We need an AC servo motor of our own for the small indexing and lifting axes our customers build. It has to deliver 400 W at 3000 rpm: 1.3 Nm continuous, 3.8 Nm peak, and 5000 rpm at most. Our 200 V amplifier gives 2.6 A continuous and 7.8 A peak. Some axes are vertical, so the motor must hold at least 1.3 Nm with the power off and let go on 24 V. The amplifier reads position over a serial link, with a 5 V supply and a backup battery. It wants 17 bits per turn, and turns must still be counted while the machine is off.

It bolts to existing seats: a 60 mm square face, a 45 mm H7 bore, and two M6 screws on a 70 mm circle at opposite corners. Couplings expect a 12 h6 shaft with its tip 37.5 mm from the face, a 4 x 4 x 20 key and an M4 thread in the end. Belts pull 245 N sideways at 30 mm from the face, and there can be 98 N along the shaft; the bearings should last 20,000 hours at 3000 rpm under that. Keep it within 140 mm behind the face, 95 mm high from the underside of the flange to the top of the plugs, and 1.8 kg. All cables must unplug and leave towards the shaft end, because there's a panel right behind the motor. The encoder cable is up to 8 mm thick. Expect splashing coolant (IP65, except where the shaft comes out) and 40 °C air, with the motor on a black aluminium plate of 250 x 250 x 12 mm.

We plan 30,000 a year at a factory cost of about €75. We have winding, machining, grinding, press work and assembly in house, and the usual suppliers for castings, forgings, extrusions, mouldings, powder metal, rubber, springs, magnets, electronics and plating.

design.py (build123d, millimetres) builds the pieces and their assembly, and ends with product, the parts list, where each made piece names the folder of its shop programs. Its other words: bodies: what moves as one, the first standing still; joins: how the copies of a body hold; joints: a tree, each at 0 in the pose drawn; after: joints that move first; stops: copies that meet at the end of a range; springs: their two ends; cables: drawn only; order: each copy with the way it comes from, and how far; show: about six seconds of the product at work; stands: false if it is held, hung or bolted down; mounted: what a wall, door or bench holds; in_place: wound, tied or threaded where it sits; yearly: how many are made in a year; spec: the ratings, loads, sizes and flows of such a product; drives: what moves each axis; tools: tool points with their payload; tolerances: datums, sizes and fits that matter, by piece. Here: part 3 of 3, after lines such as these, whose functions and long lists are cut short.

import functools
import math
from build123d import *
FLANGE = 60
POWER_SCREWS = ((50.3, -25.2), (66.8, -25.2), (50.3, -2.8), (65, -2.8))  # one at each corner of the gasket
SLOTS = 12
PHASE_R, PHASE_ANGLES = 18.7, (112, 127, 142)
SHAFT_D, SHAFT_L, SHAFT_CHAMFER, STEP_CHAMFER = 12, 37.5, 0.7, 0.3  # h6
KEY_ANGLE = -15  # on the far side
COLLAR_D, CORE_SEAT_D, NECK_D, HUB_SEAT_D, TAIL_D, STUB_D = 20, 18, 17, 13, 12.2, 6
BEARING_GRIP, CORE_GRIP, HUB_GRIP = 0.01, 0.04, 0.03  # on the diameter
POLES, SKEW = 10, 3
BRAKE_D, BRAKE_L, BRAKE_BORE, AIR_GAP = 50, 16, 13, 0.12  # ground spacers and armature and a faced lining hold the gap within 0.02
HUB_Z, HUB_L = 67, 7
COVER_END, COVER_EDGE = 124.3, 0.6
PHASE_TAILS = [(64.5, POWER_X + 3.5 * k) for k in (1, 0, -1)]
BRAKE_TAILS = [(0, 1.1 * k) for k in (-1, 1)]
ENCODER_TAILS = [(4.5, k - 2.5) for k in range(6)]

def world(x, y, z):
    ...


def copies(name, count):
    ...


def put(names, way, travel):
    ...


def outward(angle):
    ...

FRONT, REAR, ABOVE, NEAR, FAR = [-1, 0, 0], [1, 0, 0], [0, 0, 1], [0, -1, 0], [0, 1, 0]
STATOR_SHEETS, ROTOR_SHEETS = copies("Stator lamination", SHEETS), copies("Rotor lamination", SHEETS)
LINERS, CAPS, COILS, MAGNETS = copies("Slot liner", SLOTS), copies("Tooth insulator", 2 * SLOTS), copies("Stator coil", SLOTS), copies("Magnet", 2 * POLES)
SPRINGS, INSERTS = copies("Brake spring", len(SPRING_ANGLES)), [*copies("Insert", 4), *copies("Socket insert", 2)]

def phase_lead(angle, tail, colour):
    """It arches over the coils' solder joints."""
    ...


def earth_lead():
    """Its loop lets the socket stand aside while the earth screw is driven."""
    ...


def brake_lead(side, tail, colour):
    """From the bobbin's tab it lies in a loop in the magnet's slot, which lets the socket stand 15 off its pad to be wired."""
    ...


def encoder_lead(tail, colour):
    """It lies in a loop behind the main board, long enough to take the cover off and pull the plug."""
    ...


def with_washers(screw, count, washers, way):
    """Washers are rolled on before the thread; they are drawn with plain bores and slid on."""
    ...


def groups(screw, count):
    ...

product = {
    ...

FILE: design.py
    # Rails, all from the amplifier's cabinet, which is left out with its fuses and overload trip:
    #   motor, 200 V three-phase, 2.6 A rated and 7.8 A peak: power plug, three leads of 0.35 mm2, connection board, twelve coils in star
    #   earth: the power plug's fourth contact, a lead of 0.35 mm2, lug, lock washer and screw in the frame
    #   brake, 24 V 0.33 A, through the amplifier's relay and the emergency stop in series, with a varistor across it: brake plug, socket on the rear bracket, two leads, brake coil
    #   encoder, 5 V 0.1 A and 3.6 V from the battery: encoder plug, six leads (5 V, ground, serial pair, battery, shield), main board;
    #   the main board feeds the emitter, and the detector board through the stacking header; only when the 5 V fails does it draw on the battery, and then pulses both to count turns
    # At full load, on an aluminium plate of 250 x 250 x 12 in air of 40 C, the rear bracket nears 100 C; behind the resin base the encoder stays under 95 C, its parts bear 105 C or more, and its controller reports overheating
    "cables": [
        *[phase_lead(*each) for each in zip(PHASE_ANGLES, PHASE_TAILS, ("white plastic", "black plastic", "red plastic"))],  # V, W, U
        earth_lead(),
        *[brake_lead(side, tail, "yellow plastic") for side, tail in zip((1, -1), BRAKE_TAILS)],
        *[encoder_lead(tail, f"{colour} plastic") for tail, colour in zip(ENCODER_TAILS, ("red", "black", "blue", "white", "orange", "grey"))],
    ],
    # Screws without a lock washer go in with thread locker
    "order": [
        *with_washers("Tie screw", 2, ["Tie spring washer"], REAR),
        *with_washers("Cover screw", 4, ["Cover spring washer", "Cover washer"], REAR),
        *with_washers("Earth screw", 1, ["Earth lock washer"], ABOVE),
        *with_washers("Power plug screw", len(POWER_SCREWS), ["Power plug spring washer", "Power plug washer"], ABOVE),
        {"group": "rotor", "steps": [
            {"put": ["Shaft-1"]},
            *[put(piece, REAR, 95) for piece in ("Balance plate-1", *ROTOR_SHEETS)],
            *[put(magnet, outward(k // POLES * SKEW + k * 360 / POLES), 10) for k, magnet in enumerate(MAGNETS)],
            put("Balance plate-2", REAR, 55),
            {"put": ["Magnet wrap-1"], "in_place": "wound"},
            put("Brake hub-1", REAR, 45),
        ]},
        {"group": "stator", "steps": [
            {"put": [STATOR_SHEETS[0]]},
            *[put(sheet, REAR, 10) for sheet in STATOR_SHEETS[1:]],
            put(LINERS, REAR, 45),
            put(CAPS[:SLOTS], FRONT, 10),
            put(CAPS[SLOTS:], REAR, 10),
            # The stack is opened at its hinges until it lies straight, which leaves 7 between the tips and 1.9 between full coils for the winder's nozzle
            # It is then closed round a mandrel, and its seam is laser-welded
            {"put": COILS, "in_place": "wound"},
            put("Connection board-1", REAR, 10),
            {"put": ["Encapsulation-1"], "in_place": "poured"},
        ]},
        {"group": "wound frame", "steps": [
            {"put": ["Stator frame-1"]},
            put("@stator", REAR, 65),
            put("Earth lug-1", ABOVE, 10),
            put(groups("Earth screw", 1), ABOVE, 12),
            put("Power socket-1", ABOVE, 10),  # its leads are soldered to the connection board from the open end
            put(copies("Power socket screw", 2), ABOVE, 16),
        ]},
        {"group": "brake coil", "steps": [{"put": ["Brake bobbin-1"]}, {"put": ["Brake coil-1"], "in_place": "wound"}]},

        {"group": "brake", "steps": [
            {"put": ["Brake body-1"]},
            put("@brake coil", FRONT, 15),
            put(SPRINGS, FRONT, 15),
            put(copies("Brake spacer", 3), FRONT, 15),
            put("Armature-1", FRONT, 15),
            put("Friction disc-1", FRONT, 15),  # centred on a splined mandrel until the plate clamps it
            put("Brake plate-1", FRONT, 15),
            put(copies("Brake plate screw", 3), FRONT, 20),
        ]},
        {"group": "rear end", "steps": [
            {"put": ["Rear bracket-1"]},
            put("@brake", FRONT, 35),  # its leads are threaded through the socket's well first, and run in the magnet's slot
            put(copies("Brake body screw", 3), REAR, 20),
            put("Brake gasket-1", ABOVE, 10),
            put("Brake socket-1", ABOVE, 10),  # wired in the open; the brake is then tested through it
            put(copies("Brake socket screw", 2), ABOVE, 12),
            put("Rear O-ring-1", FRONT, 10),
        ]},
        {"group": "detector", "steps": [{"put": ["Detector board-1"]}, put("Stacking header-1", REAR, 10)]},
        {"group": "reader", "steps": [{"put": ["Main board-1"]}, put(["Emitter-1", "Header socket-1"], FRONT, 10), put("Board socket-1", REAR, 10)]},
        {"group": "cover", "steps": [{"put": ["Encoder cover-1"]}, put(INSERTS, ABOVE, 10), put("Encoder gasket-1", ABOVE, 10), put("Encoder socket-1", ABOVE, 10),
                                     put(copies("Encoder socket screw", 2), ABOVE, 14)]},
        {"group": "power plug", "steps": [{"put": ["Power plug-1"]}, put("Power gland bush-1", FRONT, 10), put("Power gland nut-1", FRONT, 20)]},
        {"group": "brake plug", "steps": [{"put": ["Brake plug-1"]}, put("Brake gland nut-1", FRONT, 10)]},
        {"group": "encoder plug", "steps": [{"put": ["Encoder plug-1"]}, put("Encoder gland nut-1", FRONT, 20)]},
        {"put": ["@rotor"]},
        put("Bearing keeper-1", FRONT, 55),
        put(["Front bearing inner ring-1", "Front bearing outer ring-1"], FRONT, 55),
        put("Circlip-1", FRONT, 40),
        put("Front flange-1", FRONT, 55),
        put(copies("Keeper screw", 3), REAR, 15),
        put("Front O-ring-1", REAR, 105),
        put("@wound frame", REAR, 105),
        put("@rear end", REAR, 45),  # with 24 V on its socket and the shaft turning slowly, so that the splines find each other
        put(groups("Tie screw", 2), REAR, 85),
        put("Wave washer-1", REAR, 18),
        put(["Rear bearing inner ring-1", "Rear bearing outer ring-1"], REAR, 20),  # pressed by its inner ring, with the shaft's tip backed up
        put("Encoder base-1", REAR, 12),
        put(copies("Base screw", 3), REAR, 12),
        put("@detector", REAR, 10),  # on the base's two pegs
        put("Encoder hub-1", REAR, 16),
        put("Hub screw-1", REAR, 12),
        # With the hub tight, the shaft is turned in its own bearings under a microscope, the disc is nudged until its tracks run within 0.003, and its glue is cured by light
        # That leaves under 1 arc minute once a turn; the rest is measured against a master encoder and stored in the controller
        put("Code disc-1", REAR, 10),
        put("Dust ring-1", REAR, 14),
        put("@reader", REAR, 12),
        put(copies("Board screw", 3), REAR, 18),
        put("Cover gasket-1", REAR, 35),  # before the harness ties the cover to the board
        {"put": ["Harness plug-1"], "path": [[0, 0, 4], [10, 0, 0]]},
        put("@cover", REAR, 35),
        put(groups("Cover screw", 4), REAR, 45),
        put("Power gasket-1", ABOVE, 14),
        put("@brake plug", ABOVE, 16),
        put(copies("Brake plug screw", 2), ABOVE, 18),
        put("@power plug", ABOVE, 16),
        put(groups("Power plug screw", len(POWER_SCREWS)), ABOVE, 26),
        put("@encoder plug", ABOVE, 24),
        put(copies("Encoder plug screw", 4), ABOVE, 28),
        put("Key-1", outward(KEY_ANGLE), 10),
        put(["Approval label-1", "Warning label-1"], NEAR, 10),
        put("Rating label-1", FAR, 10),
    ],
    "show": [
        {"move": {"brake": AIR_GAP}, "seconds": 0.4},
        {"move": {"shaft": 1080}, "seconds": 2.4},
        {"move": {"shaft": 990}, "seconds": 0.6},
        {"move": {"shaft": 900}, "seconds": 0.6},
        {"move": {"shaft": 0}, "seconds": 1.8},
        {"move": {"brake": 0}, "seconds": 0.4},
    ],
    # The brake holds the shaft through its hub's press fit: the seat is ground and the bore sized to close bands, so that the thin hub neither slips nor cracks
    "tolerances": {"Shaft": {"features": [{"at": [(HUB_SEAT_D + HUB_GRIP) / 2, 0, HUB_Z + HUB_L / 2], "size": "js5"}]},
                   "Brake hub": {"features": [{"at": [HUB_SEAT_D / 2, 0, HUB_L / 2], "size": "H6"}]}},
    "stands": False,
    "mounted": ["Front flange-1"],
    "spec": {
        "grams": 1800, "size": [SHAFT_L + COVER_END, FLANGE, None], "volts": 200, "watts": 400, "ip": 65,
        "mates": [["Front flange-1", "PCD 70"], ["Shaft-1", "M4"]],
        "loads": [{"on": "Shaft-1", "newtons": 245, "way": [0, 0, -1], "at": world(0, 0, -30)}, {"on": "Shaft-1", "newtons": 98, "way": REAR, "at": world(0, 0, -SHAFT_L)}, {"joint": "shaft", "newton_metres": 3.8}],
    },
}
